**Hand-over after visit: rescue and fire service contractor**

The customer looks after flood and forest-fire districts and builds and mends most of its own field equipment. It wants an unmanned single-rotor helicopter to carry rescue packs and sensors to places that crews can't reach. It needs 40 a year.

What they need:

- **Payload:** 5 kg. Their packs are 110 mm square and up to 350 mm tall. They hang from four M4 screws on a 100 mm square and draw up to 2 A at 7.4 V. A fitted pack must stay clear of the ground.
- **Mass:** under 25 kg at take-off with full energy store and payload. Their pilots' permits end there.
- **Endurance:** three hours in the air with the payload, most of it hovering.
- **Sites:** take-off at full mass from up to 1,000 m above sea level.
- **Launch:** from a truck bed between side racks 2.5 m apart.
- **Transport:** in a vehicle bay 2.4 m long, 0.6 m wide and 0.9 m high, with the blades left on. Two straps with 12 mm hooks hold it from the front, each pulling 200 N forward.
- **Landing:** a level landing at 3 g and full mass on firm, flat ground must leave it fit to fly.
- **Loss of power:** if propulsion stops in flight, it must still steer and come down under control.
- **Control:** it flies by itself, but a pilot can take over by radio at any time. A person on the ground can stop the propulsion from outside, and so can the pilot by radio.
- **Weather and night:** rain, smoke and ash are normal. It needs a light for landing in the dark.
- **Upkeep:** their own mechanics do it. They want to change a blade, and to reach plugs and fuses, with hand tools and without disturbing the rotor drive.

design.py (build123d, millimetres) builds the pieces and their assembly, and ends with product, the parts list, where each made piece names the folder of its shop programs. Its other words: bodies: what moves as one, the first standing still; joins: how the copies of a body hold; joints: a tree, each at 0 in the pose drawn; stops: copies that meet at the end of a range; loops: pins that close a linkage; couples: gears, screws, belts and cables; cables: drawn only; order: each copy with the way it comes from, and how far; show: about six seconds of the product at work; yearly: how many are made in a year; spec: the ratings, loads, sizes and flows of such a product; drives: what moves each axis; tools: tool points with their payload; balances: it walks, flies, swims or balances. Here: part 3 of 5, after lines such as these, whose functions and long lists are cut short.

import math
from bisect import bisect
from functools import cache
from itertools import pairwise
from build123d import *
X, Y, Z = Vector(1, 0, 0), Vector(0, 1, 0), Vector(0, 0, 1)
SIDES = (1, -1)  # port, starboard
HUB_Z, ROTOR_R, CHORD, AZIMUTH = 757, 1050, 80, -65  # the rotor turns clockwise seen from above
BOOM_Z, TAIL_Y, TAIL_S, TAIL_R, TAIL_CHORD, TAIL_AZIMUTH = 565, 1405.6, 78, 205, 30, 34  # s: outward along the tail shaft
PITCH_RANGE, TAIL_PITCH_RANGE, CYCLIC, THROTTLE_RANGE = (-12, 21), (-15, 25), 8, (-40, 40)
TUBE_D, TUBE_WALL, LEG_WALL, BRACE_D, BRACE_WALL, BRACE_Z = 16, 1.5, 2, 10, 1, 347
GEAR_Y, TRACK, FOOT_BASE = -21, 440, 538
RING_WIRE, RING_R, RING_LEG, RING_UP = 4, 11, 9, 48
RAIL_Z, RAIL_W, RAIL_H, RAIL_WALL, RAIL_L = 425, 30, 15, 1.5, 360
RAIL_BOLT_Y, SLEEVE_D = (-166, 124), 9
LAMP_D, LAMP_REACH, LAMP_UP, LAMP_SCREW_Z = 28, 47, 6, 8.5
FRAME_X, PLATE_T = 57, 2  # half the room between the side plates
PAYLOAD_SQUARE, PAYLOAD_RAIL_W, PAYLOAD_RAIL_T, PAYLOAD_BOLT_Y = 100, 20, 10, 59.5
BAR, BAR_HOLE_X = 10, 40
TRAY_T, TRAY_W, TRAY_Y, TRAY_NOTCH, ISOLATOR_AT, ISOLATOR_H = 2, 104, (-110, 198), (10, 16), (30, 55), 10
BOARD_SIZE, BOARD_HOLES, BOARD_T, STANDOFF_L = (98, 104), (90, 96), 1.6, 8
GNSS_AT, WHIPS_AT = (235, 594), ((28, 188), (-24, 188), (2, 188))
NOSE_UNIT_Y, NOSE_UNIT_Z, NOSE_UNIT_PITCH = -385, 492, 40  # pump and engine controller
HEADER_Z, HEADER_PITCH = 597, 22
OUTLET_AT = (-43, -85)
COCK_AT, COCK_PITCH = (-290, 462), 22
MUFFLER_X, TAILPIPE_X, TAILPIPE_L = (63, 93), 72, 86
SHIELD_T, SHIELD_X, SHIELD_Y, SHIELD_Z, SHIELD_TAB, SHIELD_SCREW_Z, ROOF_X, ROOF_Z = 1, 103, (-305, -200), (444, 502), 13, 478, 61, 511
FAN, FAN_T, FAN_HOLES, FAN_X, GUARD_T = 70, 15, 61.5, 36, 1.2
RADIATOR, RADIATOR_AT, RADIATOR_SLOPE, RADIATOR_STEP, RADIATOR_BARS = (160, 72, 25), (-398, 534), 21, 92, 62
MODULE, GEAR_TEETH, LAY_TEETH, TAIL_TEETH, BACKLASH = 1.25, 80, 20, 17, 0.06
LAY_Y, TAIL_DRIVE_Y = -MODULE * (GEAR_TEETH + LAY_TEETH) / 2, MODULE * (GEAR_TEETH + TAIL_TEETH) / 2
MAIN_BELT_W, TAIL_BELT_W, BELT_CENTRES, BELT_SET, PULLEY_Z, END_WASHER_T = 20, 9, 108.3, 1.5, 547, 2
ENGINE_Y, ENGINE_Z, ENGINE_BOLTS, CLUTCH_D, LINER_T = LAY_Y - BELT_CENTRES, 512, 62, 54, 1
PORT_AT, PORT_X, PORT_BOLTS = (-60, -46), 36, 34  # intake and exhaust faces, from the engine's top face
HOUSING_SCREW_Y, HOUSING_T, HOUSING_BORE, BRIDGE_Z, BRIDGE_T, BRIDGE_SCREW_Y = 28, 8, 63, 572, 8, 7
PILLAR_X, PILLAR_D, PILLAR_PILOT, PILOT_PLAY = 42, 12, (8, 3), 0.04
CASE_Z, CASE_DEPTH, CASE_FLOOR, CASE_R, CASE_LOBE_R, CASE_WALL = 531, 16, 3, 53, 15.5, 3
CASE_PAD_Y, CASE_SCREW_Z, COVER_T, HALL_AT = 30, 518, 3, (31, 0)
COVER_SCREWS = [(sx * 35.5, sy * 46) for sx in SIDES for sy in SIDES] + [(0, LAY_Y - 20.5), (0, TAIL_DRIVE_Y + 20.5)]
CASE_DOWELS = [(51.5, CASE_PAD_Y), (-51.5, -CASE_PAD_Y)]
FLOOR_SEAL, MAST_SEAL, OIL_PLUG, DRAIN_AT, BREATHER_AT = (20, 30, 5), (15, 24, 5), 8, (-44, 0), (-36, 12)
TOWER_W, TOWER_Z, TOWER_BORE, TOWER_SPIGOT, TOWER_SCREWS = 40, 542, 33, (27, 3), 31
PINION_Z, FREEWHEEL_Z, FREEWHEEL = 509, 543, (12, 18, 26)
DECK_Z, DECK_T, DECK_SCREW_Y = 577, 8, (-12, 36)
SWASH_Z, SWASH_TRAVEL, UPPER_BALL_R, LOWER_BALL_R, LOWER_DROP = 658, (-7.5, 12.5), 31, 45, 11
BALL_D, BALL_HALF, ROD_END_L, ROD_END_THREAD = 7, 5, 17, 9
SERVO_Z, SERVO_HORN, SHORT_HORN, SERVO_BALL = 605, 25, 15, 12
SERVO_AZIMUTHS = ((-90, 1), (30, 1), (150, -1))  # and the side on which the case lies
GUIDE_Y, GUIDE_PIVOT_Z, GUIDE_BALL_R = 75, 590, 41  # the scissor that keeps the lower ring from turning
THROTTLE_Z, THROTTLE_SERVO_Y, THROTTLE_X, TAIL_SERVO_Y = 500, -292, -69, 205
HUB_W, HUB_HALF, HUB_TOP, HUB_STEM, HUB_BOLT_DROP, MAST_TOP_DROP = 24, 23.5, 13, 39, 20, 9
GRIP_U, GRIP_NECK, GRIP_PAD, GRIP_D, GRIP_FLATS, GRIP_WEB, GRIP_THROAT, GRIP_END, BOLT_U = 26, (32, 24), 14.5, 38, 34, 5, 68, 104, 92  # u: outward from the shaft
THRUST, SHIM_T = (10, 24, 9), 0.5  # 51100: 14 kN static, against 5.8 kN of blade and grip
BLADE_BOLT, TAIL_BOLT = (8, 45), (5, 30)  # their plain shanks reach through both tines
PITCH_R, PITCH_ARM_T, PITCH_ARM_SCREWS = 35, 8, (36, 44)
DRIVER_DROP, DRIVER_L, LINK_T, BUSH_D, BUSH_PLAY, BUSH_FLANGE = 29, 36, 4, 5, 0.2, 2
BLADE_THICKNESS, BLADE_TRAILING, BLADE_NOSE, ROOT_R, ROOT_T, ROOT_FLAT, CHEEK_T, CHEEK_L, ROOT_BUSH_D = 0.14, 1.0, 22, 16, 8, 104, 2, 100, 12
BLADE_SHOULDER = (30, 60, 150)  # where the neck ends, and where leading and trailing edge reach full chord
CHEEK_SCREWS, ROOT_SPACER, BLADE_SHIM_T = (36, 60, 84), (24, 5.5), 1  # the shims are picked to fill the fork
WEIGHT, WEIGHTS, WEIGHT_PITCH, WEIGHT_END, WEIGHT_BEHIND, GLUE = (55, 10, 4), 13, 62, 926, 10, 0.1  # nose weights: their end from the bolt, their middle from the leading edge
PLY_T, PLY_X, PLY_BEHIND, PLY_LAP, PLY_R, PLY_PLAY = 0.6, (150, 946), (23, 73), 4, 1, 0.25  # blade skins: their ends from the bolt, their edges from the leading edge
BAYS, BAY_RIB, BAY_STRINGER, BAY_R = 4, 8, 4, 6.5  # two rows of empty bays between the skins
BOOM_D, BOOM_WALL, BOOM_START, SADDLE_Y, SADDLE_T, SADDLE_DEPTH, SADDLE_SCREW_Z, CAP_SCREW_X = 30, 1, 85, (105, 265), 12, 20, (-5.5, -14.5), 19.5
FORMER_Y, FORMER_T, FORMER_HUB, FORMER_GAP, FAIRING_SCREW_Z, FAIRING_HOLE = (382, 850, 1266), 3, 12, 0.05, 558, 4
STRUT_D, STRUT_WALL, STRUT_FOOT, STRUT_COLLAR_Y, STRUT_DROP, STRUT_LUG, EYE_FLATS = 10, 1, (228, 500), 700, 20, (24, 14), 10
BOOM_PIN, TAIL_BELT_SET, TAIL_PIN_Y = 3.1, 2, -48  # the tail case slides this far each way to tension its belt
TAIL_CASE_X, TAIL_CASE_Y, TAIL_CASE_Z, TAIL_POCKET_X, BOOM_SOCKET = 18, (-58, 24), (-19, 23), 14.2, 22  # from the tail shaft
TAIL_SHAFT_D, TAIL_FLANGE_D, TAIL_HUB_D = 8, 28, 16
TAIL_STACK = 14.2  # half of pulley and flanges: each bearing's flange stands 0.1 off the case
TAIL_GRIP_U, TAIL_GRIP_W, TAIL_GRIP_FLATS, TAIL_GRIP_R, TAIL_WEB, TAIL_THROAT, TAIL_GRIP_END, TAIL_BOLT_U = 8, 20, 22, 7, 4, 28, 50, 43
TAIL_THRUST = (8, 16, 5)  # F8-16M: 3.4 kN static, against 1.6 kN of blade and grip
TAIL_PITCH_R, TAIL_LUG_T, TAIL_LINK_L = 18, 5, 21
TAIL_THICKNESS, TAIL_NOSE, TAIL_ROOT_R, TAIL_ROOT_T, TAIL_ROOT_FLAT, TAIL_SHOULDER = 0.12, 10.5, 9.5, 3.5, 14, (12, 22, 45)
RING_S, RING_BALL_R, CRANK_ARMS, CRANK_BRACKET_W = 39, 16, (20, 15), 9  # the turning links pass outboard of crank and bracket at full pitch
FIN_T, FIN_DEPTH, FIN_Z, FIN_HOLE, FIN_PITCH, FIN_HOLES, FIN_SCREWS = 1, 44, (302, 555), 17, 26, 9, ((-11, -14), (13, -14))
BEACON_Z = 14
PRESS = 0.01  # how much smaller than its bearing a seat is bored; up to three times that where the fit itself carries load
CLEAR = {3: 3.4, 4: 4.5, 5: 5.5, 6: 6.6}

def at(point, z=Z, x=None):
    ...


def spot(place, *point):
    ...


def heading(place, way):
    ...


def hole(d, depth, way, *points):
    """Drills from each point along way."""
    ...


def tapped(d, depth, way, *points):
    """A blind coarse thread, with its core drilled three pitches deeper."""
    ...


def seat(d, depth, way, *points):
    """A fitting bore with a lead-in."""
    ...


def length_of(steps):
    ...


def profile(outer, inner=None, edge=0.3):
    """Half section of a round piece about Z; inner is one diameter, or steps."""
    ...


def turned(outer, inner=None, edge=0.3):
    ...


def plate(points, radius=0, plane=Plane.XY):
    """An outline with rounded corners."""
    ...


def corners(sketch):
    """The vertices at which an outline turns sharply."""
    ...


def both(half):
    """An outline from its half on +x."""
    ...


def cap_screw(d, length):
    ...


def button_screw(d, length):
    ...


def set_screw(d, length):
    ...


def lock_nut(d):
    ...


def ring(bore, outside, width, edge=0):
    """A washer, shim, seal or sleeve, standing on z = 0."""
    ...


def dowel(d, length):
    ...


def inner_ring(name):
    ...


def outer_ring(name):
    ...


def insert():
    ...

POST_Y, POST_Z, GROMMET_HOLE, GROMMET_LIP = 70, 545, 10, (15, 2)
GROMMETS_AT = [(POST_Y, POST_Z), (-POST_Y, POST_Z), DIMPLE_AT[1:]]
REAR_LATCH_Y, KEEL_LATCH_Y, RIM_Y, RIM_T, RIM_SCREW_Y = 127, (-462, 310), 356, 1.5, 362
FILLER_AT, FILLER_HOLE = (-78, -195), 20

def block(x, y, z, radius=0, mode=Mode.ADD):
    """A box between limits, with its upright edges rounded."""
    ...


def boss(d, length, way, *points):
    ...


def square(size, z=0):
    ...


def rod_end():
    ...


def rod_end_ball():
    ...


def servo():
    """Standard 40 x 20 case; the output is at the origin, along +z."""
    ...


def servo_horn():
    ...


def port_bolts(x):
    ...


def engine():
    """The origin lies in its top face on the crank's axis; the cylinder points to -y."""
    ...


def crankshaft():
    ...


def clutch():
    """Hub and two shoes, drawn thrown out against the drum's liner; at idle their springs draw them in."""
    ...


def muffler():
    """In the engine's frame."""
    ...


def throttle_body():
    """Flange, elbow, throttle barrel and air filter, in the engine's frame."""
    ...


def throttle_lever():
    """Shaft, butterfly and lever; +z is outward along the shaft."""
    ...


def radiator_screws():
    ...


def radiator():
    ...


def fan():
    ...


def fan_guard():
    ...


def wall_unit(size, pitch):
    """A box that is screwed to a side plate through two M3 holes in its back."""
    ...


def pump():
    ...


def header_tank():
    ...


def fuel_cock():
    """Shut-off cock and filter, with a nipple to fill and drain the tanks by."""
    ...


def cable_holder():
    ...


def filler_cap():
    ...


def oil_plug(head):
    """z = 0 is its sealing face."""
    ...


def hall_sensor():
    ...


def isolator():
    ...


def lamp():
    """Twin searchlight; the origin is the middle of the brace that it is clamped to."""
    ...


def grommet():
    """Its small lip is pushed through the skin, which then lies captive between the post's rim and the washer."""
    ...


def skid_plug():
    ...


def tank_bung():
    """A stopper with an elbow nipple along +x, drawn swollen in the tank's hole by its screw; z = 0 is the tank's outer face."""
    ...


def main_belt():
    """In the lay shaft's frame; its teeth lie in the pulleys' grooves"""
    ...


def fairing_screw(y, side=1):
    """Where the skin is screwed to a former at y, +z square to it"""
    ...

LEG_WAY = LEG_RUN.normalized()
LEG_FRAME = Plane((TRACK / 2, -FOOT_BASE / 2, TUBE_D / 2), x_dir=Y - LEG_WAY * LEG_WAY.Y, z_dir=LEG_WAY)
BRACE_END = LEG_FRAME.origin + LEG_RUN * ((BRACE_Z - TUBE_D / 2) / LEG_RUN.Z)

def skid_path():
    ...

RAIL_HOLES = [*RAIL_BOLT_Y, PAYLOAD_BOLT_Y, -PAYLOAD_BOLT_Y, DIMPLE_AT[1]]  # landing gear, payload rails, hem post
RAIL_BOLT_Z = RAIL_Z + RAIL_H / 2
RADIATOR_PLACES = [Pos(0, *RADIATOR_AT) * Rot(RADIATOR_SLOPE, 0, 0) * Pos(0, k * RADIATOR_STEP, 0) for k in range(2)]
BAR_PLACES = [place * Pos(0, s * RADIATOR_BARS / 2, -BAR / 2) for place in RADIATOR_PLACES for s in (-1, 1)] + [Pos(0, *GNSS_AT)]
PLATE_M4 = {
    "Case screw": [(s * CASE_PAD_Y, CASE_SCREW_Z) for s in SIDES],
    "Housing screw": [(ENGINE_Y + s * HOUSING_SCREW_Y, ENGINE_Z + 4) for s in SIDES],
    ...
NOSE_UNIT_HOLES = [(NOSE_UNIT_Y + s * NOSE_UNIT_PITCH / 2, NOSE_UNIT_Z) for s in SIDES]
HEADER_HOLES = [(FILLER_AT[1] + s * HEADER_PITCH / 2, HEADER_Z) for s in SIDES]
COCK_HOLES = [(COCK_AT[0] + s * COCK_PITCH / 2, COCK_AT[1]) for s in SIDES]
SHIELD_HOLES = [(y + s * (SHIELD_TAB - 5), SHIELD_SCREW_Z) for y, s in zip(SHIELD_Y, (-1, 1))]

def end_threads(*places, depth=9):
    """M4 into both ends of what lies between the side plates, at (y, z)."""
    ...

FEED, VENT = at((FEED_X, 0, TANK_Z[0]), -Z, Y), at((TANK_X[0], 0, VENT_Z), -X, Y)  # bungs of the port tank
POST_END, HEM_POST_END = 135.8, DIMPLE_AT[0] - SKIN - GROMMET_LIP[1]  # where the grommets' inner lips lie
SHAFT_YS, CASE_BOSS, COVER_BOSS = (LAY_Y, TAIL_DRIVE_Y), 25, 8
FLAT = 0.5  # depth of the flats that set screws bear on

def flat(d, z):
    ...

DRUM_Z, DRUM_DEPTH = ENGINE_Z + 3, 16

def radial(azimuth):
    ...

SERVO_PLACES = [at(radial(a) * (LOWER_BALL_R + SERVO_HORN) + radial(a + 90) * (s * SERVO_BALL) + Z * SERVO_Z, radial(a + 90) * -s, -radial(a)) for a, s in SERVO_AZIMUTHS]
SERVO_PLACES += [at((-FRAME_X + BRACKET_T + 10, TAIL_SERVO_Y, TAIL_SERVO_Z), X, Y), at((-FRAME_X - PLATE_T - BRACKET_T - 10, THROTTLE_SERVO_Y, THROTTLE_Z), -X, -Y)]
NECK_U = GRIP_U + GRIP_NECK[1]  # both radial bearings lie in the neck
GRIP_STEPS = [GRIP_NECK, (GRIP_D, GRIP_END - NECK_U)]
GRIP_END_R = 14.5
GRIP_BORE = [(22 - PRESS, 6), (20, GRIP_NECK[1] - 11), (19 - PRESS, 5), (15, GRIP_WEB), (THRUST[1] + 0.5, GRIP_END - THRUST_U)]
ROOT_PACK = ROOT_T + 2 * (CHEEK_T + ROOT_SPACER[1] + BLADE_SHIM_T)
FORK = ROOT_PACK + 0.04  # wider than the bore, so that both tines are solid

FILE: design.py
def make_grip():
    """Along +z from its inner face; the bolt lies along y, the pitch arm on +x."""
    end = GRIP_END - GRIP_U
    with BuildPart() as grip:
        revolve(profile(GRIP_STEPS, GRIP_BORE, 0.4), Axis.Z)
        extrude(plate([(-FORK / 2, GRIP_THROAT - GRIP_U), (FORK / 2, GRIP_THROAT - GRIP_U), (FORK / 2, end + 10), (-FORK / 2, end + 10)], 6.5, Plane.YZ), GRIP_D, both=True, mode=Mode.SUBTRACT)
        for s in SIDES:
            block((-GRIP_D, GRIP_D), sorted((s * GRIP_FLATS / 2, s * GRIP_D)), (0, end), mode=Mode.SUBTRACT)
        block((GRIP_PAD, GRIP_D), (-GRIP_D, GRIP_D), (0, GRIP_NECK[1]), mode=Mode.SUBTRACT)
        with BuildSketch(Plane.XZ):  # the fork's round end
            with Locations((0, end)):
                Rectangle(2 * GRIP_D, 2 * GRIP_END_R - 1)
            with Locations((0, end + 0.5 - GRIP_END_R)):
                Circle(GRIP_END_R, mode=Mode.SUBTRACT)
        extrude(amount=GRIP_D, both=True, mode=Mode.SUBTRACT)
        hole(BLADE_BOLT[0] + 0.1, GRIP_D, -Y, (0, GRIP_D / 2, BOLT_U - GRIP_U))
        hole(3, GRIP_PAD, -X, *((GRIP_PAD, 0, u - GRIP_U) for u in PITCH_ARM_SCREWS))
    return grip.part


def make_pitch_arm():
    pad, tip = -GRIP_PAD, BALL_HALF - PITCH_R
    with BuildPart() as arm:
        extrude(plate([(NECK_U - 1, pad), (GRIP_U + 1, pad), (4, tip + 8), (-4.5, tip + 8), (-4.5, tip), (6, tip), (GRIP_U + 3, pad - 4), (NECK_U - 1, pad - 4)], 1.5), PITCH_ARM_T / 2, both=True)
        hole(CLEAR[3], 4, -Y, *((u, pad, 0) for u in PITCH_ARM_SCREWS))
        hole(3, 8, Y, (0, tip, 0))
    return arm.part


PITCH_LINK_L = math.hypot(HUB_Z - SWASH_Z, PITCH_R - UPPER_BALL_R)
PITCH_ROD_STEPS = [(3, ROD_END_THREAD + 1.5), (5, round(PITCH_LINK_L - 2 * ROD_END_L - 3, 1)), (3, ROD_END_THREAD + 1.5)]
ELBOW_DROP = math.sqrt(DRIVER_L**2 - UPPER_BALL_R**2)
DRIVER_LINK_L = HUB_Z - DRIVER_DROP - ELBOW_DROP - SWASH_Z
DRIVER_LINK_STEPS = [(3, ROD_END_THREAD + 1.5), (5, round(DRIVER_LINK_L - ROD_END_L - 7, 1)), (9, 10)]
DRIVER_EYE = length_of(DRIVER_LINK_STEPS) - 4.5
DRIVER_Y = HUB_W / 2 + BUSH_PLAY / 2  # the arm's inner face
BUSH_STEPS = [(BUSH_D - 0.04, LINK_T + BUSH_PLAY), (8, BUSH_FLANGE)]


def make_pitch_rod():
    return turned(PITCH_ROD_STEPS, edge=0.4)


def make_driver_arm():
    reach = DRIVER_Y - LINK_T / 2 - BUSH_PLAY / 2
    with BuildPart() as arm:
        with BuildSketch():
            SlotCenterPoint((DRIVER_L / 2, 0), (DRIVER_L, 0), 10)
        extrude(amount=LINK_T)
        boss(8, reach, -Z, (DRIVER_L, 0, 0))
        hole(BUSH_D, LINK_T, Z, (0, 0, 0))
        hole(3, reach + LINK_T, -Z, (DRIVER_L, 0, LINK_T))
    return arm.part


def make_driver_link():
    with BuildPart() as link:
        revolve(profile(DRIVER_LINK_STEPS, edge=0.4), Axis.Z)
        for s in SIDES:
            block(sorted((s * LINK_T / 2, s * 6)), (-6, 6), (DRIVER_EYE - 5.5, DRIVER_EYE + 5), mode=Mode.SUBTRACT)
        hole(BUSH_D, LINK_T, -X, (LINK_T / 2, 0, DRIVER_EYE))
    return link.part


def make_pivot_bush():
    return turned(BUSH_STEPS, 3.1, 0.1)


def half_thickness(t, chord, thickness):
    """Of a symmetric NACA section, at the share t of its chord."""
    return 5 * thickness * chord * (0.2969 * math.sqrt(t) - 0.126 * t - 0.3516 * t**2 + 0.2843 * t**3 - 0.1036 * t**4)


def airfoil(chord, thickness, trailing):
    """Points (behind the leading edge, half thickness) of the section, with a blunt trailing edge."""
    return [(chord * t, half_thickness(t, chord, thickness) + t * trailing / 2) for t in ((1 - math.cos(math.pi * k / 24)) / 2 for k in range(25))]


def neck_outline(chord, nose, root_r, shoulder, span):
    """The blade seen from above, about its bolt."""
    neck, lead, trail = shoulder
    with BuildSketch() as outline:
        add(plate([(0, -root_r), (neck, -root_r), (lead, -nose - 1), (span + 1, -nose - 1), (span + 1, chord - nose + 1), (trail, chord - nose + 1), (neck, root_r), (0, root_r)]))
        fillet([v for v in outline.vertices() if abs(v.X - neck) < 1e-6], root_r)
        Circle(root_r)
    return outline.sketch


def blade(span, chord, thickness, trailing, nose, root_r, root_t, root_flat, shoulder, bore):
    """The bolt is at the origin, the leading edge to -y."""
    half = [(y - nose, z) for y, z in airfoil(chord, thickness, trailing)]
    tip = span - thickness * chord / 2
    with BuildPart() as wing:
        with BuildSketch(Plane.YZ.offset(tip), mode=Mode.PRIVATE) as upper:
            with BuildLine():
                Spline(*half, tangents=((0, 1), (Vector(half[-1]) - Vector(half[-2])).normalized()), tangent_scalars=(1, 1))
                Polyline(half[-1], (half[-1][0], 0), half[0])
            make_face()
        extrude(upper.sketch, tip + root_r + 1, dir=-X)
        mirror(about=Plane.XY)
        revolve(upper.sketch, Axis((tip, 0, 0), Y), 180)
        extrude(neck_outline(chord, nose, root_r, shoulder, span), chord, both=True, mode=Mode.INTERSECT)
        for s in SIDES:
            block((-2 * root_r, root_flat), (-chord, chord), sorted((s * root_t / 2, s * chord)), mode=Mode.SUBTRACT)
        hole(bore, chord, Z, (0, 0, -chord / 2))
    return wing.part


MAIN_BLADE = (ROTOR_R - BOLT_U, CHORD, BLADE_THICKNESS, BLADE_TRAILING, BLADE_NOSE, ROOT_R, ROOT_T, ROOT_FLAT, BLADE_SHOULDER, ROOT_BUSH_D)
TAIL_BLADE = (TAIL_R - TAIL_BOLT_U, TAIL_CHORD, TAIL_THICKNESS, 0.8, TAIL_NOSE, TAIL_ROOT_R, TAIL_ROOT_T, TAIL_ROOT_FLAT, TAIL_SHOULDER, TAIL_BOLT[0] + 0.1)
ROOT_BUSH_STEPS = [(ROOT_BUSH_D - 0.1, ROOT_PACK - 0.4)]
ROOT_SPACER_STEPS = [ROOT_SPACER]
WEIGHT_Y, WEIGHT_FACE = WEIGHT_BEHIND - BLADE_NOSE, WEIGHT[2] / 2 + GLUE
WEIGHT_XS = [WEIGHT_END - WEIGHT[0] / 2 - k * WEIGHT_PITCH for k in range(WEIGHTS)]
WEIGHT_POCKET = (WEIGHT[0] - WEIGHT[1], WEIGHT[1] + 2 * GLUE)  # between centres, width
COVER_X = (WEIGHT_XS[-1] - WEIGHT[0] / 2 - 10, WEIGHT_END + 10)
COVER_GROOVE = (COVER_X[1] - COVER_X[0], WEIGHT_POCKET[1])
COVER_EDGES = [WEIGHT_BEHIND + s * WEIGHT[1] / 2 for s in SIDES]
COVER_SECTION = [(y - BLADE_NOSE, -WEIGHT_FACE - GLUE / 2) for y in COVER_EDGES] + [(y - BLADE_NOSE, round(-half_thickness(y / CHORD, CHORD, BLADE_THICKNESS), 1)) for y in (COVER_EDGES[1], WEIGHT_BEHIND, COVER_EDGES[0])]
PLY = (PLY_X[1] - PLY_X[0], PLY_BEHIND[1] - PLY_BEHIND[0])
PLY_AT = (sum(PLY_X) / 2, sum(PLY_BEHIND) / 2 - BLADE_NOSE)
PLY_PLACES = [Pos(PLY_AT[0], 0, 0) * Rot(0, a, 0) for a in (0, 180)]  # above and below
BAY = ((PLY[0] - (BAYS + 1) * BAY_RIB) / BAYS, (PLY[1] - 2 * PLY_LAP - BAY_STRINGER) / 2)


def blade_top(y):
    """The height of the main blade's upper face."""
    t = (y + BLADE_NOSE) / CHORD
    return half_thickness(t, CHORD, BLADE_THICKNESS) + t * BLADE_TRAILING / 2


def ply_layer(under, over, play=0):
    """What lies so far under and over the upper face within a skin's outline, about the middle of its length."""
    ys = [PLY_AT[1] + k * (PLY[1] + PLY_LAP) / 10 for k in range(-5, 6)]
    with BuildPart() as layer:
        with BuildSketch(Plane.YZ):
            with BuildLine():
                inner, outer = (Spline(*((y, blade_top(y) + z) for y in ys)) for z in (-under, over))
                for end in (0, 1):
                    Line(inner @ end, outer @ end)
            make_face()
        extrude(amount=PLY[0], both=True)
        with BuildSketch(), Locations((0, PLY_AT[1])):
            RectangleRounded(PLY[0] + 2 * play, PLY[1] + 2 * play, PLY_R)
        extrude(amount=ROOT_T, mode=Mode.INTERSECT)
    return layer.part


def make_main_blade():
    """Each nose weight has a pocket of its own, and pulls against the end grain. Behind the spar the blade is hollow"""
    shape, rebate = blade(*MAIN_BLADE), ply_layer(PLY_T + GLUE, PLY_T, PLY_PLAY)
    with BuildPart() as wing:
        add(shape)
        with BuildSketch(Plane.XY.offset(WEIGHT_FACE)), Locations(*((x, WEIGHT_Y) for x in WEIGHT_XS)):
            SlotCenterToCenter(*WEIGHT_POCKET)
        extrude(amount=-2 * WEIGHT_FACE, mode=Mode.SUBTRACT)
        with BuildSketch(Plane.XY.offset(-WEIGHT_FACE)), Locations((sum(COVER_X) / 2, WEIGHT_Y)):
            SlotCenterToCenter(*COVER_GROOVE)
        extrude(amount=-ROOT_T, mode=Mode.SUBTRACT)
        with BuildSketch(), Locations(PLY_AT), GridLocations(BAY[0] + BAY_RIB, BAY[1] + BAY_STRINGER, BAYS, 2):
            RectangleRounded(*BAY, BAY_R)
        extrude(amount=ROOT_T, both=True, mode=Mode.SUBTRACT)
        with Locations(*PLY_PLACES):
            add(rebate, mode=Mode.SUBTRACT)
        hole(CLEAR[3], ROOT_T, Z, *((x, 0, -ROOT_T / 2) for x in CHEEK_SCREWS))
    return wing.part


def make_blade_weight():
    """Together they bring the blade's balance ahead of the quarter chord, against flutter"""
    with BuildPart() as slug:
        with BuildSketch():
            SlotOverall(*WEIGHT[:2])
        extrude(amount=WEIGHT[2])
    return slug.part


def make_weight_cover():
    """Let into the underside, flush, it shuts the weights in"""
    with BuildPart() as strip:
        extrude(plate(COVER_SECTION, plane=Plane.YZ.offset(COVER_X[0])), COVER_GROOVE[0], dir=X)
    return strip.part


def make_blade_skin():
    """Birch aircraft plywood with its grain at 45 degrees, stiff against twist; set flush in epoxy and painted over"""
    return ply_layer(PLY_T, 0)


def make_blade_cheek():
    with BuildPart() as cheek:
        with BuildSketch() as outline:
            add(plate([(0, -ROOT_R), (BLADE_SHOULDER[0], -ROOT_R), (CHEEK_L, -9), (CHEEK_L, 9), (BLADE_SHOULDER[0], ROOT_R), (0, ROOT_R)]))
            fillet(outline.vertices().group_by(Axis.X)[-1], 8)
            Circle(ROOT_R)
            Circle(ROOT_BUSH_D / 2, mode=Mode.SUBTRACT)
            with Locations(*((x, 0) for x in CHEEK_SCREWS)):
                Circle(CLEAR[3] / 2, mode=Mode.SUBTRACT)
        extrude(amount=CHEEK_T)
    return cheek.part


def make_root_bush():
    """It spans the fork, and so carries the bolt from tine to tine."""
    return turned(ROOT_BUSH_STEPS, BLADE_BOLT[0] + 0.1)


def make_root_spacer():
    return turned(ROOT_SPACER_STEPS, ROOT_BUSH_D)


# ---------------------------------------------------------------- boom and tail
BOOM_END = TAIL_Y + TAIL_CASE_Y[0] + BOOM_SOCKET - TAIL_BELT_SET
BOOM_SLOT = (TAIL_Y + TAIL_PIN_Y - BOOM_START, 2 * TAIL_BELT_SET)  # middle, between centres


def make_boom():
    """A screw in each hole pins it to a saddle, and one in the slot keeps the tail case square."""
    with BuildPart() as tube:
        add(ring(BOOM_D - 2 * BOOM_WALL, BOOM_D, BOOM_END - BOOM_START))
        hole(BOOM_PIN, BOOM_D, X, *((0, 0, y - BOOM_START) for y in SADDLE_Y))
        with BuildSketch(Plane.YZ), Locations((0, BOOM_SLOT[0])):
            SlotCenterToCenter(BOOM_SLOT[1], BOOM_PIN, rotation=90)
        extrude(amount=BOOM_D, mode=Mode.SUBTRACT)
    return tube.part


STRUT_ENDS = [Vector(FRAME_X - EYE_FLATS / 2, *STRUT_FOOT), Vector((STRUT_LUG[0] + EYE_FLATS) / 2, STRUT_COLLAR_Y, BOOM_Z - STRUT_DROP)]  # port
STRUT_RUN = STRUT_ENDS[1] - STRUT_ENDS[0]
STRUT_SPLAY = math.degrees(math.asin(-STRUT_RUN.X / STRUT_RUN.length))
EYE_STEPS = [(13, 14), (STRUT_D - 2 * STRUT_WALL - 0.15, 16)]
EYE_Z = EYE_STEPS[0][1] / 2
STRUT_L = round(STRUT_RUN.length - 2 * EYE_Z - 0.5)


def make_strut():
    return ring(STRUT_D - 2 * STRUT_WALL, STRUT_D, STRUT_L)


def make_strut_eye():
    """Its flats lean as much as the strut splays."""
    across = X.rotate(Axis.Y, STRUT_SPLAY)
    with BuildPart() as eye_:
        revolve(profile(EYE_STEPS), Axis.Z)
        for s in SIDES:
            hole(20, 5, across * s, Z * EYE_Z + across * (s * EYE_FLATS / 2))
        hole(4.1, EYE_FLATS, across, Z * EYE_Z - across * (EYE_FLATS / 2))
    return eye_.part


def make_strut_collar():
    width, long = STRUT_LUG
    with BuildPart() as collar:
        with BuildSketch(Plane.XZ) as outline:
            Circle(BOOM_D / 2 + 2)
            add(plate(both([(width / 2, -STRUT_DROP - 5), (width / 2, 0)])))
            fillet(corners(outline.sketch_local), 3.5)
            Circle(BOOM_D / 2 + 0.05, mode=Mode.SUBTRACT)
        extrude(amount=long / 2, both=True)
        hole(4, width, X, (-width / 2, 0, -STRUT_DROP))
    return collar.part


def make_boom_saddle():
    with BuildPart() as saddle:
        with BuildSketch(Plane.XZ):
            add(plate(both([(FRAME_X, -SADDLE_DEPTH), (FRAME_X, -0.5)])))
            Circle(BOOM_D / 2, mode=Mode.SUBTRACT)
            with Locations((34, -10.25), (-34, -10.25)):
                RectangleRounded(20, 13, 4, mode=Mode.SUBTRACT)
        extrude(amount=SADDLE_T / 2, both=True)
        end_threads(*((0, z) for z in SADDLE_SCREW_Z))
        tapped(3, 9, -Z, *((s * CAP_SCREW_X, 0, -0.5) for s in SIDES))
        hole(3, 6, Z, (0, 0, -SADDLE_DEPTH))
    return saddle.part


def make_boom_cap():
    with BuildPart() as cap:
        with BuildSketch(Plane.XZ) as outline:
            add(plate(both([(CAP_SCREW_X + 3.5, 0.5), (CAP_SCREW_X + 3.5, 13), (15, 13), (7, 19)])))
            fillet([v for v in outline.vertices() if abs(v.X) < 16], 4)
            Circle(BOOM_D / 2, mode=Mode.SUBTRACT)
        extrude(amount=SADDLE_T / 2, both=True)
        hole(CLEAR[3], 13, -Z, *((s * CAP_SCREW_X, 0, 13) for s in SIDES))
    return cap.part


CRANK_PIVOT = Vector(-RING_S, TAIL_Y - CRANK_ARMS[0], BOOM_Z + RING_BALL_R - LINK_T / 2)  # on its underside
CRANK_BALL = CRANK_PIVOT + Vector(CRANK_ARMS[1], 0, -BALL_HALF)
TAIL_HORN_BALL = spot(SERVO_PLACES[3], 0, 0, SERVO_BALL) + Z * SHORT_HORN
CLAMP_SCREW_AT, CLAMP_LUG = (21.5, TAIL_CASE_Y[0] + 7), (25, 14, 7)  # the lug's reach, length, half height
TAIL_BLEND, TAIL_SEAT = 9, 16.02  # the bearings slide in, and find their place on the shaft's stack
BRACKET_UNDERSIDE = RING_BALL_R + LINK_T / 2 + BUSH_PLAY / 2


def make_tail_case():
    """The origin is on the tail shaft, between the two bearings."""
    (y0, y1), (z0, z1), x = TAIL_CASE_Y, TAIL_CASE_Z, TAIL_CASE_X
    reach, lug, high = CLAMP_LUG
    with BuildPart() as case:
        extrude(plate([(y0, z0), (y1, z0), (y1, z1), (y0, z1)], plane=Plane.YZ), x, both=True)
        block((0, reach), (y0, y0 + lug + TAIL_BLEND), (-high, high))
        hole(2 * TAIL_BLEND, 2 * high, Z, (x + TAIL_BLEND, y0 + lug + TAIL_BLEND, -high))
        with BuildSketch(Plane.XY.offset(BRACKET_UNDERSIDE)) as arm:  # for the bellcrank
            add(plate(both([(x, y0), (x, y1)])))
            with Locations((-RING_S / 2, -CRANK_ARMS[0])):
                SlotCenterToCenter(RING_S, CRANK_BRACKET_W)
            fillet([v for v in arm.vertices() if abs(v.X + x) < 1e-6 and y0 < v.Y < y1], TAIL_BLEND)
        extrude(amount=z1 - BRACKET_UNDERSIDE)
        block((-x, x), (y0, y0 + BOOM_SOCKET - 4), (BOOM_D / 2 + 2.5, z1), mode=Mode.SUBTRACT)
        block((-TAIL_POCKET_X, TAIL_POCKET_X), (-27, y1 - 5), (z0, z1), 5.5, Mode.SUBTRACT)
        seat(BOOM_D, BOOM_SOCKET, Y, (0, y0, 0))
        hole(BOOM_D - 2.5, 37, Y, (0, y0, 0))
        with BuildSketch(Plane.YZ.offset(reach)):  # the clamp's slit
            with Locations((y0, 0)):
                SlotOverall(2 * (lug + TAIL_BLEND + 2), 3)
        extrude(amount=BOOM_D / 2 - 2 - reach, mode=Mode.SUBTRACT)
        hole(CLEAR[3], high, -Z, (*CLAMP_SCREW_AT, high))
        hole(3, high, Z, (*CLAMP_SCREW_AT, -high))
        hole(3, z1 - BRACKET_UNDERSIDE, -Z, (-RING_S, -CRANK_ARMS[0], z1))
        hole(3, 6, Z, (0, TAIL_PIN_Y, z0))
        hole(TAIL_SEAT, 2 * x, -X, (x, 0, 0))
        hole(3, 2 * x, -X, *((x, y, z) for y, z in FIN_SCREWS))
        hole(4, 5, -Y, (0, y1, BEACON_Z))  # the beacon is screwed in, and locked upright by its nut
    return case.part


def fin_holes():
    return [FIN_Z[0] + 14 + k * FIN_PITCH for k in range(FIN_HOLES)]


def make_fin():
    """A channel that opens forward; z is the aircraft's, y is from the tail shaft."""
    inner, back = TAIL_CASE_X, TAIL_CASE_Y[1] + FIN_T
    front = back + FIN_T - FIN_DEPTH
    with BuildPart() as fin:
        with BuildSketch(Plane.XY.offset(FIN_Z[0])):
            add(plate(both([(inner + FIN_T, front - 9), (inner + FIN_T, back + FIN_T)]), 2 * FIN_T))
            add(plate(both([(inner, front - 20), (inner, back)]), FIN_T), mode=Mode.SUBTRACT)
            add(plate(both([(2 * inner, front - 20), (2 * inner, front)])), mode=Mode.SUBTRACT)
        extrude(amount=FIN_Z[1] - FIN_Z[0])
        hole(FIN_HOLE, 2 * FIN_T, Y, *((0, back - 1, z) for z in fin_holes()))
        hole(FIN_HOLE, 4 * inner, X, *((-2 * inner, front + FIN_DEPTH / 2 - 2, z) for z in fin_holes()))
        hole(CLEAR[3], 4 * inner, X, *((-2 * inner, y, BOOM_Z + z) for y, z in FIN_SCREWS))
    return fin.part


# In the tail rotor's frame +z is outward along the shaft, +x along the first blade, whose leading edge is to +y.
TAIL_COLLAR = (TAIL_STACK + 5, 2)
TAIL_SHAFT_START = 0.2 - TAIL_COLLAR[0]
TAIL_SHAFT_STEPS = [(TAIL_SHAFT_D, TAIL_COLLAR[0] - TAIL_SHAFT_START), (10.5, TAIL_COLLAR[1]), (TAIL_SHAFT_D - 0.03, TAIL_S + TAIL_HUB_D / 2 - sum(TAIL_COLLAR))]
TAIL_THRUST_U = TAIL_GRIP_U + 4 + TAIL_WEB

TAIL_OUTER_U = TAIL_THRUST_U + TAIL_THRUST[2] + SHIM_T
TAIL_STUB = (TAIL_THRUST[0], TAIL_OUTER_U + 5.05 - TAIL_GRIP_U)  # the end screw seats on it, and leaves the grip free
TAIL_HUB_STEPS = [TAIL_STUB, (9.6, 1), (TAIL_HUB_D, 2 * TAIL_GRIP_U - 2), (9.6, 1), TAIL_STUB]
TAIL_FORK = TAIL_THRUST[1] + 0.08  # wider than the bore, so that both tines are solid
TAIL_SPACER_STEPS = [(14, (TAIL_THRUST[1] - TAIL_ROOT_T) / 2)]
YOKE_S = TAIL_S - TAIL_LINK_L


def slider_shift(pitch):
    """How far the slider moves outward for a tail pitch."""
    a = math.radians(pitch)
    return TAIL_LINK_L - TAIL_PITCH_R * math.sin(a) - math.sqrt(TAIL_LINK_L**2 - (TAIL_PITCH_R * (1 - math.cos(a))) ** 2)


SLIDER_TRAVEL = [round(slider_shift(p), 1) for p in TAIL_PITCH_RANGE[::-1]]
SLIDER_BORE = TAIL_SHAFT_D + 0.02  # it closes a little under the yoke
SLIDER_S = sum(TAIL_COLLAR) - SLIDER_TRAVEL[0]  # it stops on the shaft's collar and on the hub
SLIDER_STEPS = [(11.5, RING_S - 2 - SLIDER_S), (10 + PRESS, TAIL_S - TAIL_HUB_D / 2 - SLIDER_TRAVEL[1] - RING_S + 2)]


def make_tail_shaft():
    with BuildPart() as shaft:
        revolve(profile(TAIL_SHAFT_STEPS), Axis.Z)
        tapped(4, 9, Z, (0, 0, 0))
        flat(TAIL_SHAFT_D, -TAIL_SHAFT_START)
        flat(TAIL_SHAFT_D, TAIL_S - TAIL_SHAFT_START)
    return shaft.part


def make_tail_hub():
    middle = length_of(TAIL_HUB_STEPS) / 2
    with BuildPart() as hub:
        revolve(profile(TAIL_HUB_STEPS, edge=0.2), Axis.Z)
        tapped(4, 10.5, Z, (0, 0, 0))
        tapped(4, 10.5, -Z, (0, 0, 2 * middle))
        hole(TAIL_SHAFT_D, TAIL_HUB_D, -X, (TAIL_HUB_D / 2, 0, middle))
        hole(4, TAIL_HUB_D / 2, -Y, (0, TAIL_HUB_D / 2, middle))
    return hub.part


def make_tail_grip():
    """Along +z from its inner face; the bolt lies along y, the pitch lug on +x."""
    end, fork, throat = TAIL_GRIP_END - TAIL_GRIP_U, TAIL_FORK, TAIL_THROAT - TAIL_GRIP_U
    with BuildPart() as grip:
        with BuildSketch() as lug:
            RectangleRounded(TAIL_GRIP_W, TAIL_GRIP_FLATS, TAIL_GRIP_R)
            SlotCenterPoint((TAIL_PITCH_R / 2, 0), (TAIL_PITCH_R, 0), 8)
            fillet(corners(lug.sketch_local), 4.2)
        extrude(amount=TAIL_LUG_T)
        block((-TAIL_GRIP_W / 2, TAIL_GRIP_W / 2), (-TAIL_GRIP_FLATS / 2, TAIL_GRIP_FLATS / 2), (0, end), TAIL_GRIP_R)
        seat(14 - PRESS, 4, Z, (0, 0, 0))
        hole(11.5, end, Z, (0, 0, 0))
        hole(16 - PRESS, TAIL_GRIP_END - TAIL_THRUST_U, -Z, (0, 0, end))
        extrude(plate([(-fork / 2, throat), (fork / 2, throat), (fork / 2, end + 10), (-fork / 2, end + 10)], 3.2, Plane.YZ), TAIL_GRIP_W, both=True, mode=Mode.SUBTRACT)
        hole(TAIL_BOLT[0] + 0.1, TAIL_GRIP_FLATS, -Y, (0, TAIL_GRIP_FLATS / 2, TAIL_BOLT_U - TAIL_GRIP_U))
        hole(3, TAIL_LUG_T, Z, (TAIL_PITCH_R, 0, 0))
    return grip.part


def make_tail_blade():
    return blade(*TAIL_BLADE)


def make_tail_spacer():
    return turned(TAIL_SPACER_STEPS, TAIL_BOLT[0] + 0.1)


def make_slider():
    return turned(SLIDER_STEPS, SLIDER_BORE, 0.15)


def make_yoke():
    """z = 0 is the plane of its two pivots."""
    face, r = TAIL_GRIP_U + TAIL_LUG_T, TAIL_PITCH_R
    half = [(8, 0), (face, r - 5), (face, r + 4), (face - 6, r + 4), (face - 6, r - 4), (-3, 8)]
    with BuildPart() as yoke:
        extrude(plate(half + [(-x, -y) for x, y in half]), 3, both=True)
        fillet([e for e in yoke.edges().filter_by(Axis.Z) if abs(e.center().X) < face - 1], 3.2)
        boss(11.5, YOKE_S - RING_S - 2, -Z, (0, 0, 0))
        seat(10 - 2 * PRESS, 20, -Z, (0, 0, 3))
        for s in SIDES:
            hole(3, 7, -s * X, (s * face, s * r, 0))
    return yoke.part


def make_tail_link():
    with BuildPart() as link:
        with BuildSketch():
            SlotCenterPoint((TAIL_LINK_L / 2, 0), (TAIL_LINK_L, 0), 8)
        extrude(amount=LINK_T)
        hole(BUSH_D, LINK_T, Z, (0, 0, 0), (TAIL_LINK_L, 0, 0))
    return link.part


def make_slider_ring():
    face = RING_BALL_R - 3.5
    with BuildPart() as housing:
        with BuildSketch(Plane.XY.offset(-3)) as outline:
            Circle(9.5)
            Rectangle(face, 7, align=(Align.MIN, Align.CENTER))
            fillet([v for v in corners(outline.sketch_local) if v.X < face - 1], 3.2)
        extrude(amount=6)
        seat(15 - 1.5 * PRESS, 5, -Z, (0, 0, 3))
        hole(13.5, 6, -Z, (0, 0, 3))
        hole(3, face, -X, (face, 0, 0))
    return housing.part


def make_bellcrank():
    with BuildPart() as crank:
        with BuildSketch():
            add(plate([(-4.5, -4.5), (CRANK_ARMS[1] + 4.5, -4.5), (CRANK_ARMS[1] + 4.5, 4.5), (4.5, 4.5), (4.5, CRANK_ARMS[0] + 4.5), (-4.5, CRANK_ARMS[0] + 4.5)], 4.4))
        extrude(amount=LINK_T)
        hole(BUSH_D, LINK_T, Z, (0, 0, 0), (0, CRANK_ARMS[0], 0))
        hole(3, LINK_T, Z, (CRANK_ARMS[1], 0, 0))
    return crank.part


PUSHROD_L = round((CRANK_BALL - TAIL_HORN_BALL).length - 2 * ROD_END_L - 2)


def make_pushrod():
    with BuildPart() as tube:
        boss(5, PUSHROD_L, Z, (0, 0, 0))
        hole(2.6, PUSHROD_L, Z, (0, 0, 0))
        hole(3, 11, Z, (0, 0, 0))
        hole(3, 11, -Z, (0, 0, PUSHROD_L))
    return tube.part


# ---------------------------------------------------------------- places
def up(z, y=0):
    return Pos(0, y, z)


def down(z, y=0):
    return Pos(0, y, z) * Rot(180, 0, 0)


def outside(holes, x=FRAME_X + PLATE_T):
    """Screw places on both side plates, port first."""
    return [at((s * x, y, z), s * X) for s in SIDES for y, z in holes]


HEAD = Pos(0, 0, HUB_Z) * Rot(0, 0, AZIMUTH)
BLADES = [HEAD, HEAD * Rot(0, 0, 180)]
TAIL = at((0, TAIL_Y, BOOM_Z), -X, Z.rotate(Axis.X, -TAIL_AZIMUTH))
TAIL_BLADES = [TAIL * Pos(0, 0, TAIL_S) * Rot(0, 0, a) for a in (0, 180)]
MESH = math.remainder(AZIMUTH, 360 / GEAR_TEETH) * GEAR_TEETH  # how far the pinions are turned, times their teeth
ENGINE, TAIL_CASE, TAIL_DRIVE = up(ENGINE_Z, ENGINE_Y), up(BOOM_Z, TAIL_Y), up(0, TAIL_DRIVE_Y) * Rot(0, 0, 90 - MESH / TAIL_TEETH)
SHAFT_ENDS = [up(BOOM_Z + TAIL_BELT_W / 2 + 1, TAIL_DRIVE_Y), up(FREEWHEEL_Z + FREEWHEEL[2] + 0.2, LAY_Y)]
GEAR_HALVES = [Pos(0, GEAR_Y, 0) * Rot(0, 0, a) for a in (0, 180)]
LEG_B = at((-LEG_FRAME.origin.X, LEG_FRAME.origin.Y, LEG_FRAME.origin.Z), (-LEG_WAY.X, LEG_WAY.Y, LEG_WAY.Z), (-LEG_FRAME.x_dir.X, LEG_FRAME.x_dir.Y, LEG_FRAME.x_dir.Z))
BRACE = at((0, BRACE_END.Y, BRACE_Z), (0, LEG_WAY.Y, LEG_WAY.Z), X)
LAMP = Pos(0, GEAR_Y + BRACE_END.Y, BRACE_Z)
SKIDS = [Pos(s * TRACK / 2, 0, TUBE_D / 2) for s in SIDES]
TOE = skid_path()
FANS = [place * Pos(s * FAN_X, 0, RADIATOR[2]) for place in RADIATOR_PLACES for s in SIDES]
TRAY_Z = RAIL_BOLT_Z + PAYLOAD_RAIL_T / 2 + ISOLATOR_H
ISOLATORS = [(sx * ISOLATOR_AT[0], sy * ISOLATOR_AT[1]) for sx in SIDES for sy in SIDES]
STANDOFFS = [(sx * BOARD_HOLES[0] / 2, sy * BOARD_HOLES[1] / 2) for sx in SIDES for sy in SIDES]
TRAY_UNITS = {"Generator regulator": ((0, -85), (70, 40, 22)), "Autopilot": ((0, 92), (46, 56, 18)), "Gyro": ((38, 88), (24, 36, 12)), "Receiver": ((28, 150), (28, 44, 12)), "Modem": ((-24, 150), (34, 50, 14)), "Stop receiver": ((-38, 88), (24, 36, 12))}
POSTS = [(s, y * POST_Y) for s in SIDES for y in SIDES]
HEM_HOLE = [(RAIL_HOLES[-1], RAIL_BOLT_Z)]
GROMMETS = outside(GROMMETS_AT[:2], POST_END) + outside(HEM_HOLE, HEM_POST_END)
BUNGS = [FEED, VENT, Rot(0, 0, 180) * FEED, Rot(0, 0, 180) * VENT * Rot(0, 0, 180)]  # feed and vent of each tank
FAIRING_SCREWS, RIM_SCREWS = ([fairing_screw(y, s) for s in SIDES for y in ys] for ys in (FORMER_Y, [RIM_SCREW_Y]))
OUTLET, *WHIPS = (Pos(*p, 0) * down(TRAY_Z) for p in (OUTLET_AT, *WHIPS_AT))
PILLARS = [ENGINE * Pos(s * PILLAR_X, 0, 0) for s in SIDES]
STRUTS = [[Pos(s * p.X, p.Y, p.Z) for p in STRUT_ENDS] for s in SIDES]
HORNS = SERVO_PLACES[:3] + [at(p.position, heading(p, Z), Z) for p in SERVO_PLACES[3:]]
LEVER = at((THROTTLE_X, ENGINE_Y + PORT_AT[0], THROTTLE_Z), -X, Z)
LOWER_Z = SWASH_Z - LOWER_DROP
GUIDE_ROOT, GUIDE_BALL = Vector(0, GUIDE_Y, GUIDE_PIVOT_Z), Vector(0, GUIDE_BALL_R, LOWER_Z)
GUIDE_SPAN = GUIDE_BALL - GUIDE_ROOT
GUIDE_ANGLE = math.degrees(math.acos((DRIVER_L**2 + GUIDE_SPAN.length**2 - DRIVER_LINK_L**2) / (2 * DRIVER_L * GUIDE_SPAN.length)))
# Scissors, +z along their pivots: two drive the upper swash ring, the third holds the lower one
SCISSOR_ROOTS = [b * at((0, 0, -DRIVER_DROP), Y, (UPPER_BALL_R, 0, -ELBOW_DROP)) for b in BLADES] + [at(GUIDE_ROOT, X, GUIDE_SPAN.rotate(Axis.X, -GUIDE_ANGLE))]
ELBOWS = [root * Pos(DRIVER_L, 0, 0) for root in SCISSOR_ROOTS]
YOKE_PINS = [b * Pos(TAIL_GRIP_U + TAIL_LUG_T, TAIL_PITCH_R, -TAIL_LINK_L) for b in TAIL_BLADES]
GRIP_PINS = [b * Pos(TAIL_GRIP_U + TAIL_LUG_T, TAIL_PITCH_R, 0) for b in TAIL_BLADES]

# Balls of the rod ends, +z toward the screw's head: for each link the end that drives, then the other
SERVO_BALLS = [(HORNS[k] * Pos(SERVO_HORN, 0, SERVO_BALL), at(radial(a) * LOWER_BALL_R + Z * LOWER_Z, radial(a))) for k, (a, _) in enumerate(SERVO_AZIMUTHS)]
PITCH_BALLS = [(b * at((0, -UPPER_BALL_R, SWASH_Z - HUB_Z), -Y), b * at((0, -PITCH_R, 0), -Y)) for b in BLADES]
PUSH_BALLS = (HORNS[3] * Pos(SHORT_HORN, 0, SERVO_BALL), at(CRANK_BALL, -Z))
THROTTLE_BALLS = (HORNS[4] * Pos(SHORT_HORN, 0, SERVO_BALL), LEVER * Pos(SHORT_HORN, 0, 15 + BALL_HALF))
DRIVER_BALLS = [b * at((UPPER_BALL_R, 0, SWASH_Z - HUB_Z), X) for b in BLADES] + [at(GUIDE_BALL, -X)]
LINKS = [*SERVO_BALLS, *PITCH_BALLS, PUSH_BALLS, THROTTLE_BALLS]
ROD_ENDS = [(a, b.position) for pair in LINKS for a, b in (pair, pair[::-1])] + [(ball, elbow.position) for ball, elbow in zip(DRIVER_BALLS, ELBOWS)]
# Pivot bushes: the face that each is screwed to, +z away from it
PIVOTS = [root * up(HUB_W / 2) for root in SCISSOR_ROOTS] + [e * down(LINK_T / 2 + BUSH_PLAY / 2) for e in ELBOWS]
PIVOTS += [p * at((0, 0, 0), X) for p in YOKE_PINS + GRIP_PINS] + [at((CRANK_PIVOT.X, CRANK_PIVOT.Y, BOOM_Z + BRACKET_UNDERSIDE), -Z)]


def eye(ball, toward):
    way, axis = (toward - ball.position).normalized(), heading(ball, Z)
    return at(ball.position, axis - way * axis.dot(way), way)


def between(link, length):
    """Centres a rod that stands on z = 0 between a link's two balls."""
    a, b = (ball.position for ball in link)
    return at((a + b) / 2, b - a) * Pos(0, 0, -length / 2)


def strut_eye(end, other):
    """Its hole lies across the aircraft."""
    way = (other.position - end.position).normalized()
    across = X * -math.copysign(1, way.X)
    return at(end.position, way, across - way * across.dot(way)) * up(-EYE_Z)


def along(frames, u, way=1):
    """Round parts on the blades' pitch axes, u from the shaft."""
    return [f * at((u, 0, 0), way * X) for f in frames]


SERVO_ROD_L, THROTTLE_ROD_L, PUSH_STUD_L, WHIP_L, TAIL_WASHER_T = 25, 45, 20, (55, 70, 55), 1.5

if __name__ == "__main__":
    made = {name[5:]: make() for name, make in list(globals().items()) if name.startswith("make_") and make.__module__ == __name__}
    unit = {make.__name__: make() for make in (rod_end, rod_end_ball, servo, servo_horn, radiator, fan, fan_guard, isolator, grommet, skid_plug, tank_bung, insert, cable_holder)}
    assembly = Compound(children=[
        # frame
        *[at((x, 0, 0), X, Y) * made["side_plate"] for x in (FRAME_X, -FRAME_X - PLATE_T)],  # Side plate
        *[p * made["cross_bar"] for p in BAR_PLACES],  # Cross bar
        *[up(RAIL_BOLT_Z) * Rot(0, 0, a) * made["payload_rail"] for a in (0, 180)],  # Payload rail
        *[p * button_screw(4, 8) for p in outside(PLATE_M4["Case screw"])],  # Case screw
        *[p * button_screw(4, 10) for p in outside(PLATE_M4["Housing screw"])],  # Housing screw
        *[p * button_screw(4, 10) for p in outside(PLATE_M4["Bridge screw"])],  # Bridge screw
        *[p * button_screw(4, 10) for p in outside(PLATE_M4["Deck screw"])],  # Deck screw
        *[p * button_screw(4, 10) for p in outside(PLATE_M4["Saddle screw"])],  # Saddle screw
        *[p * button_screw(4, 10) for p in outside(PLATE_M4["Bar screw"])],  # Bar screw
        # landing gear
        *[Pos(s * (FRAME_X + PLATE_T + RAIL_W / 2), 0, RAIL_BOLT_Z) * made["lower_rail"] for s in SIDES],  # Lower rail
        *[p * made["rail_sleeve"] for p in outside([(y, RAIL_BOLT_Z) for y in RAIL_HOLES])],  # Rail sleeve
        *[g * LEG_FRAME.location * made["leg_a"] for g in GEAR_HALVES],  # Leg A
        *[g * LEG_B * made["leg_b"] for g in GEAR_HALVES],  # Leg B
        *[g * BRACE * made["brace"] for g in GEAR_HALVES],  # Brace
        *[p * made["skid"] for p in SKIDS],  # Skid
        *[p * at(TOE @ t, (TOE % t) * (2 * t - 1)) * Pos(0, 0, -10) * unit["skid_plug"] for p in SKIDS for t in (0, 1)],  # Skid plug
        *[GEAR_HALVES[0] * p * at((-TUBE_D / 2, 0, RING_UP), Y, -X) * made["tie_ring"] for p in (LEG_FRAME.location, LEG_B)],  # Tie ring
        *[p * cap_screw(4, 40) for p in outside([(y, RAIL_BOLT_Z) for y in RAIL_HOLES[:-1]], FRAME_X + PLATE_T + RAIL_W)],  # Rail bolt
        *[at((s * FRAME_X, y, RAIL_BOLT_Z), -s * X) * lock_nut(4) for s in SIDES for y in RAIL_BOLT_Y],  # Rail nut
        LAMP * lamp(),  # Searchlight-1
        LAMP * at((0, 0, 0), -X, Z) * made["lamp_clamp"],  # Lamp clamp-1
        *[LAMP * at((0, 8.5, s * LAMP_SCREW_Z), Y) * cap_screw(3, 16) for s in SIDES],  # Lamp screw
        # gear case
        up(CASE_Z) * made["gear_case"],  # Gear case-1
        up(CASE_Z) * made["gear_cover"],  # Gear cover-1
        *[Pos(x, y, CASE_Z - 5.5) * dowel(3, 8) for x, y in CASE_DOWELS],  # Case dowel
        *[Pos(x, y, CASE_Z + COVER_T) * cap_screw(3, 10) for x, y in COVER_SCREWS],  # Cover screw
        up(CASE_Z + 10) * ring(*MAST_SEAL, 0.3),  # Mast seal-1
        up(CASE_Z - CASE_DEPTH - FLOOR_SEAL[2]) * ring(*FLOOR_SEAL, 0.3),  # Floor seal-1
        Pos(*DRAIN_AT, 0) * down(CASE_Z - CASE_BOSS) * oil_plug(4),  # Drain plug-1
        Pos(*BREATHER_AT, CASE_Z + COVER_BOSS) * oil_plug(8),  # Breather plug-1
        up(TOWER_Z) * made["mast_tower"],  # Mast tower-1
        *[Pos(p) * cap_screw(3, 50) for p in square(TOWER_SCREWS, DECK_Z + DECK_T)],  # Tower screw
        Pos(*HALL_AT, CASE_Z - 1) * hall_sensor(),  # Hall sensor-1
        *[up(z, y) * inner_ring("6901") for y in SHAFT_YS for z in (PINION_Z, CASE_Z)],  # Pinion bearing inner
        *[up(z, y) * outer_ring("6901") for y in SHAFT_YS for z in (PINION_Z, CASE_Z)],  # Pinion bearing outer
        up(PINION_Z, LAY_Y) * Rot(0, 0, 90 + (180 - MESH) / LAY_TEETH) * made["lay_shaft"],  # Lay shaft-1
        up(CASE_Z + 6, LAY_Y) * made["lay_spacer"],  # Lay spacer-1
        up(FREEWHEEL_Z, LAY_Y) * ring(*FREEWHEEL, 0.3),  # Freewheel-1
        up(PULLEY_Z, LAY_Y) * made["lay_pulley"],  # Lay pulley-1
        up(PULLEY_Z + 1, LAY_Y) * main_belt(),  # Main belt-1
        TAIL_DRIVE * up(PINION_Z) * made["tail_drive_shaft"],  # Tail drive shaft-1
        # engine and clutch
        ENGINE * engine(),  # Engine-1
        ENGINE * crankshaft(),  # Crankshaft-1
        ENGINE * up(4) * clutch(),  # Clutch-1
        ENGINE * up(12) * ring(5.3, 15, 2),  # Crank washer-1
        ENGINE * up(14) * button_screw(5, 10),  # Crank screw-1
        ENGINE * made["clutch_housing"],  # Clutch housing-1
        *[ENGINE * Pos(p) * cap_screw(5, 16) for p in square(ENGINE_BOLTS, HOUSING_T)],  # Engine screw
        up(DRUM_Z, ENGINE_Y) * made["clutch_drum"],  # Clutch drum-1
        up(DRUM_Z + 0.5, ENGINE_Y) * ring(CLUTCH_D, CLUTCH_D + 2 * LINER_T, DRUM_DEPTH - 2),  # Clutch liner-1
        *[up(z, ENGINE_Y) * inner_ring("6901") for z in (ENGINE_Z + 26, BRIDGE_Z)],  # Drum bearing inner
        *[up(z, ENGINE_Y) * outer_ring("6901") for z in (ENGINE_Z + 26, BRIDGE_Z)],  # Drum bearing outer
        *[p * made["drive_flange"] for p in (down(PULLEY_Z, ENGINE_Y), up(PULLEY_Z + MAIN_BELT_W + 2, ENGINE_Y))],  # Drive flange
        up(PULLEY_Z, ENGINE_Y) * made["engine_pulley"],  # Engine pulley-1
        at((6 - FLAT + 10, ENGINE_Y, PULLEY_Z + MAIN_BELT_W / 2 + 1), X) * set_screw(5, 10),  # Engine pulley screw-1
        *[p * up(HOUSING_T - PILLAR_PILOT[1]) * made["bridge_pillar"] for p in PILLARS],  # Bridge pillar
        *[p * end * button_screw(4, 14) for end in (down(0), up(BRIDGE_Z + BRIDGE_T - ENGINE_Z)) for p in PILLARS],  # Pillar screw
        up(BRIDGE_Z, ENGINE_Y) * made["clutch_bridge"],  # Clutch bridge-1
        up(BRIDGE_Z + 6, ENGINE_Y) * ring(5.3, 15, 2),  # Drum washer-1
        up(BRIDGE_Z + 8, ENGINE_Y) * button_screw(5, 10),  # Drum screw-1
        ENGINE * muffler(),  # Muffler-1
        *[ENGINE * at(p, X) * cap_screw(5, 65) for p in port_bolts(MUFFLER_X[1])],  # Muffler bolt
        Pos(0, 0, 0) * made["heat_shield"],  # Heat shield-1
        *[at((FRAME_X + PLATE_T + SHIELD_T, y, z), X) * button_screw(3, 8) for y, z in SHIELD_HOLES],  # Shield screw
        *[at((FRAME_X, y, z), -X) * lock_nut(3) for y, z in SHIELD_HOLES],  # Shield nut
        ENGINE * throttle_body(),  # Throttle body-1
        LEVER * throttle_lever(),  # Throttle lever-1
        *[ENGINE * at(p, -X) * cap_screw(5, 16) for p in port_bolts(-PORT_X - 5)],  # Intake screw
        # cooling and fuel
        *[p * unit["radiator"] for p in RADIATOR_PLACES],  # Radiator
        *[p * Pos(q) * down(-BAR) * cap_screw(3, 16) for p in RADIATOR_PLACES for q in radiator_screws()],  # Radiator screw
        *[p * unit["fan"] for p in FANS],  # Fan
        *[p * up(FAN_T) * unit["fan_guard"] for p in FANS],  # Fan guard
        *[p * Pos(q) * button_screw(3, 22) for p in FANS for q in square(FAN_HOLES, FAN_T + GUARD_T)],  # Fan screw
        at((FRAME_X, NOSE_UNIT_Y, NOSE_UNIT_Z), -X, Y) * pump(),  # Water pump-1
        at((-FRAME_X, NOSE_UNIT_Y, NOSE_UNIT_Z), X, Y) * wall_unit((64, 34, 26), NOSE_UNIT_PITCH),  # Engine controller-1
        *[p * button_screw(3, 8) for p in outside(NOSE_UNIT_HOLES)],  # Unit screw
        at((-FRAME_X - PLATE_T, FILLER_AT[1], HEADER_Z), -X, -Y) * header_tank(),  # Header tank-1
        *[at((-FRAME_X, y, z), X) * button_screw(3, 8) for y, z in HEADER_HOLES],  # Header screw
        Pos(*FILLER_AT, HEADER_Z + 6) * filler_cap(),  # Filler cap-1
        *[Rot(0, 0, a) * made["tank"] for a in (0, 180)],  # Tank
        *[p * unit["tank_bung"] for p in BUNGS],  # Tank bung
        at((-FRAME_X - PLATE_T, *COCK_AT), -X, -Y) * fuel_cock(),  # Fuel cock-1
        *[at((-FRAME_X, y, z), X) * button_screw(3, 8) for y, z in COCK_HOLES],  # Cock screw
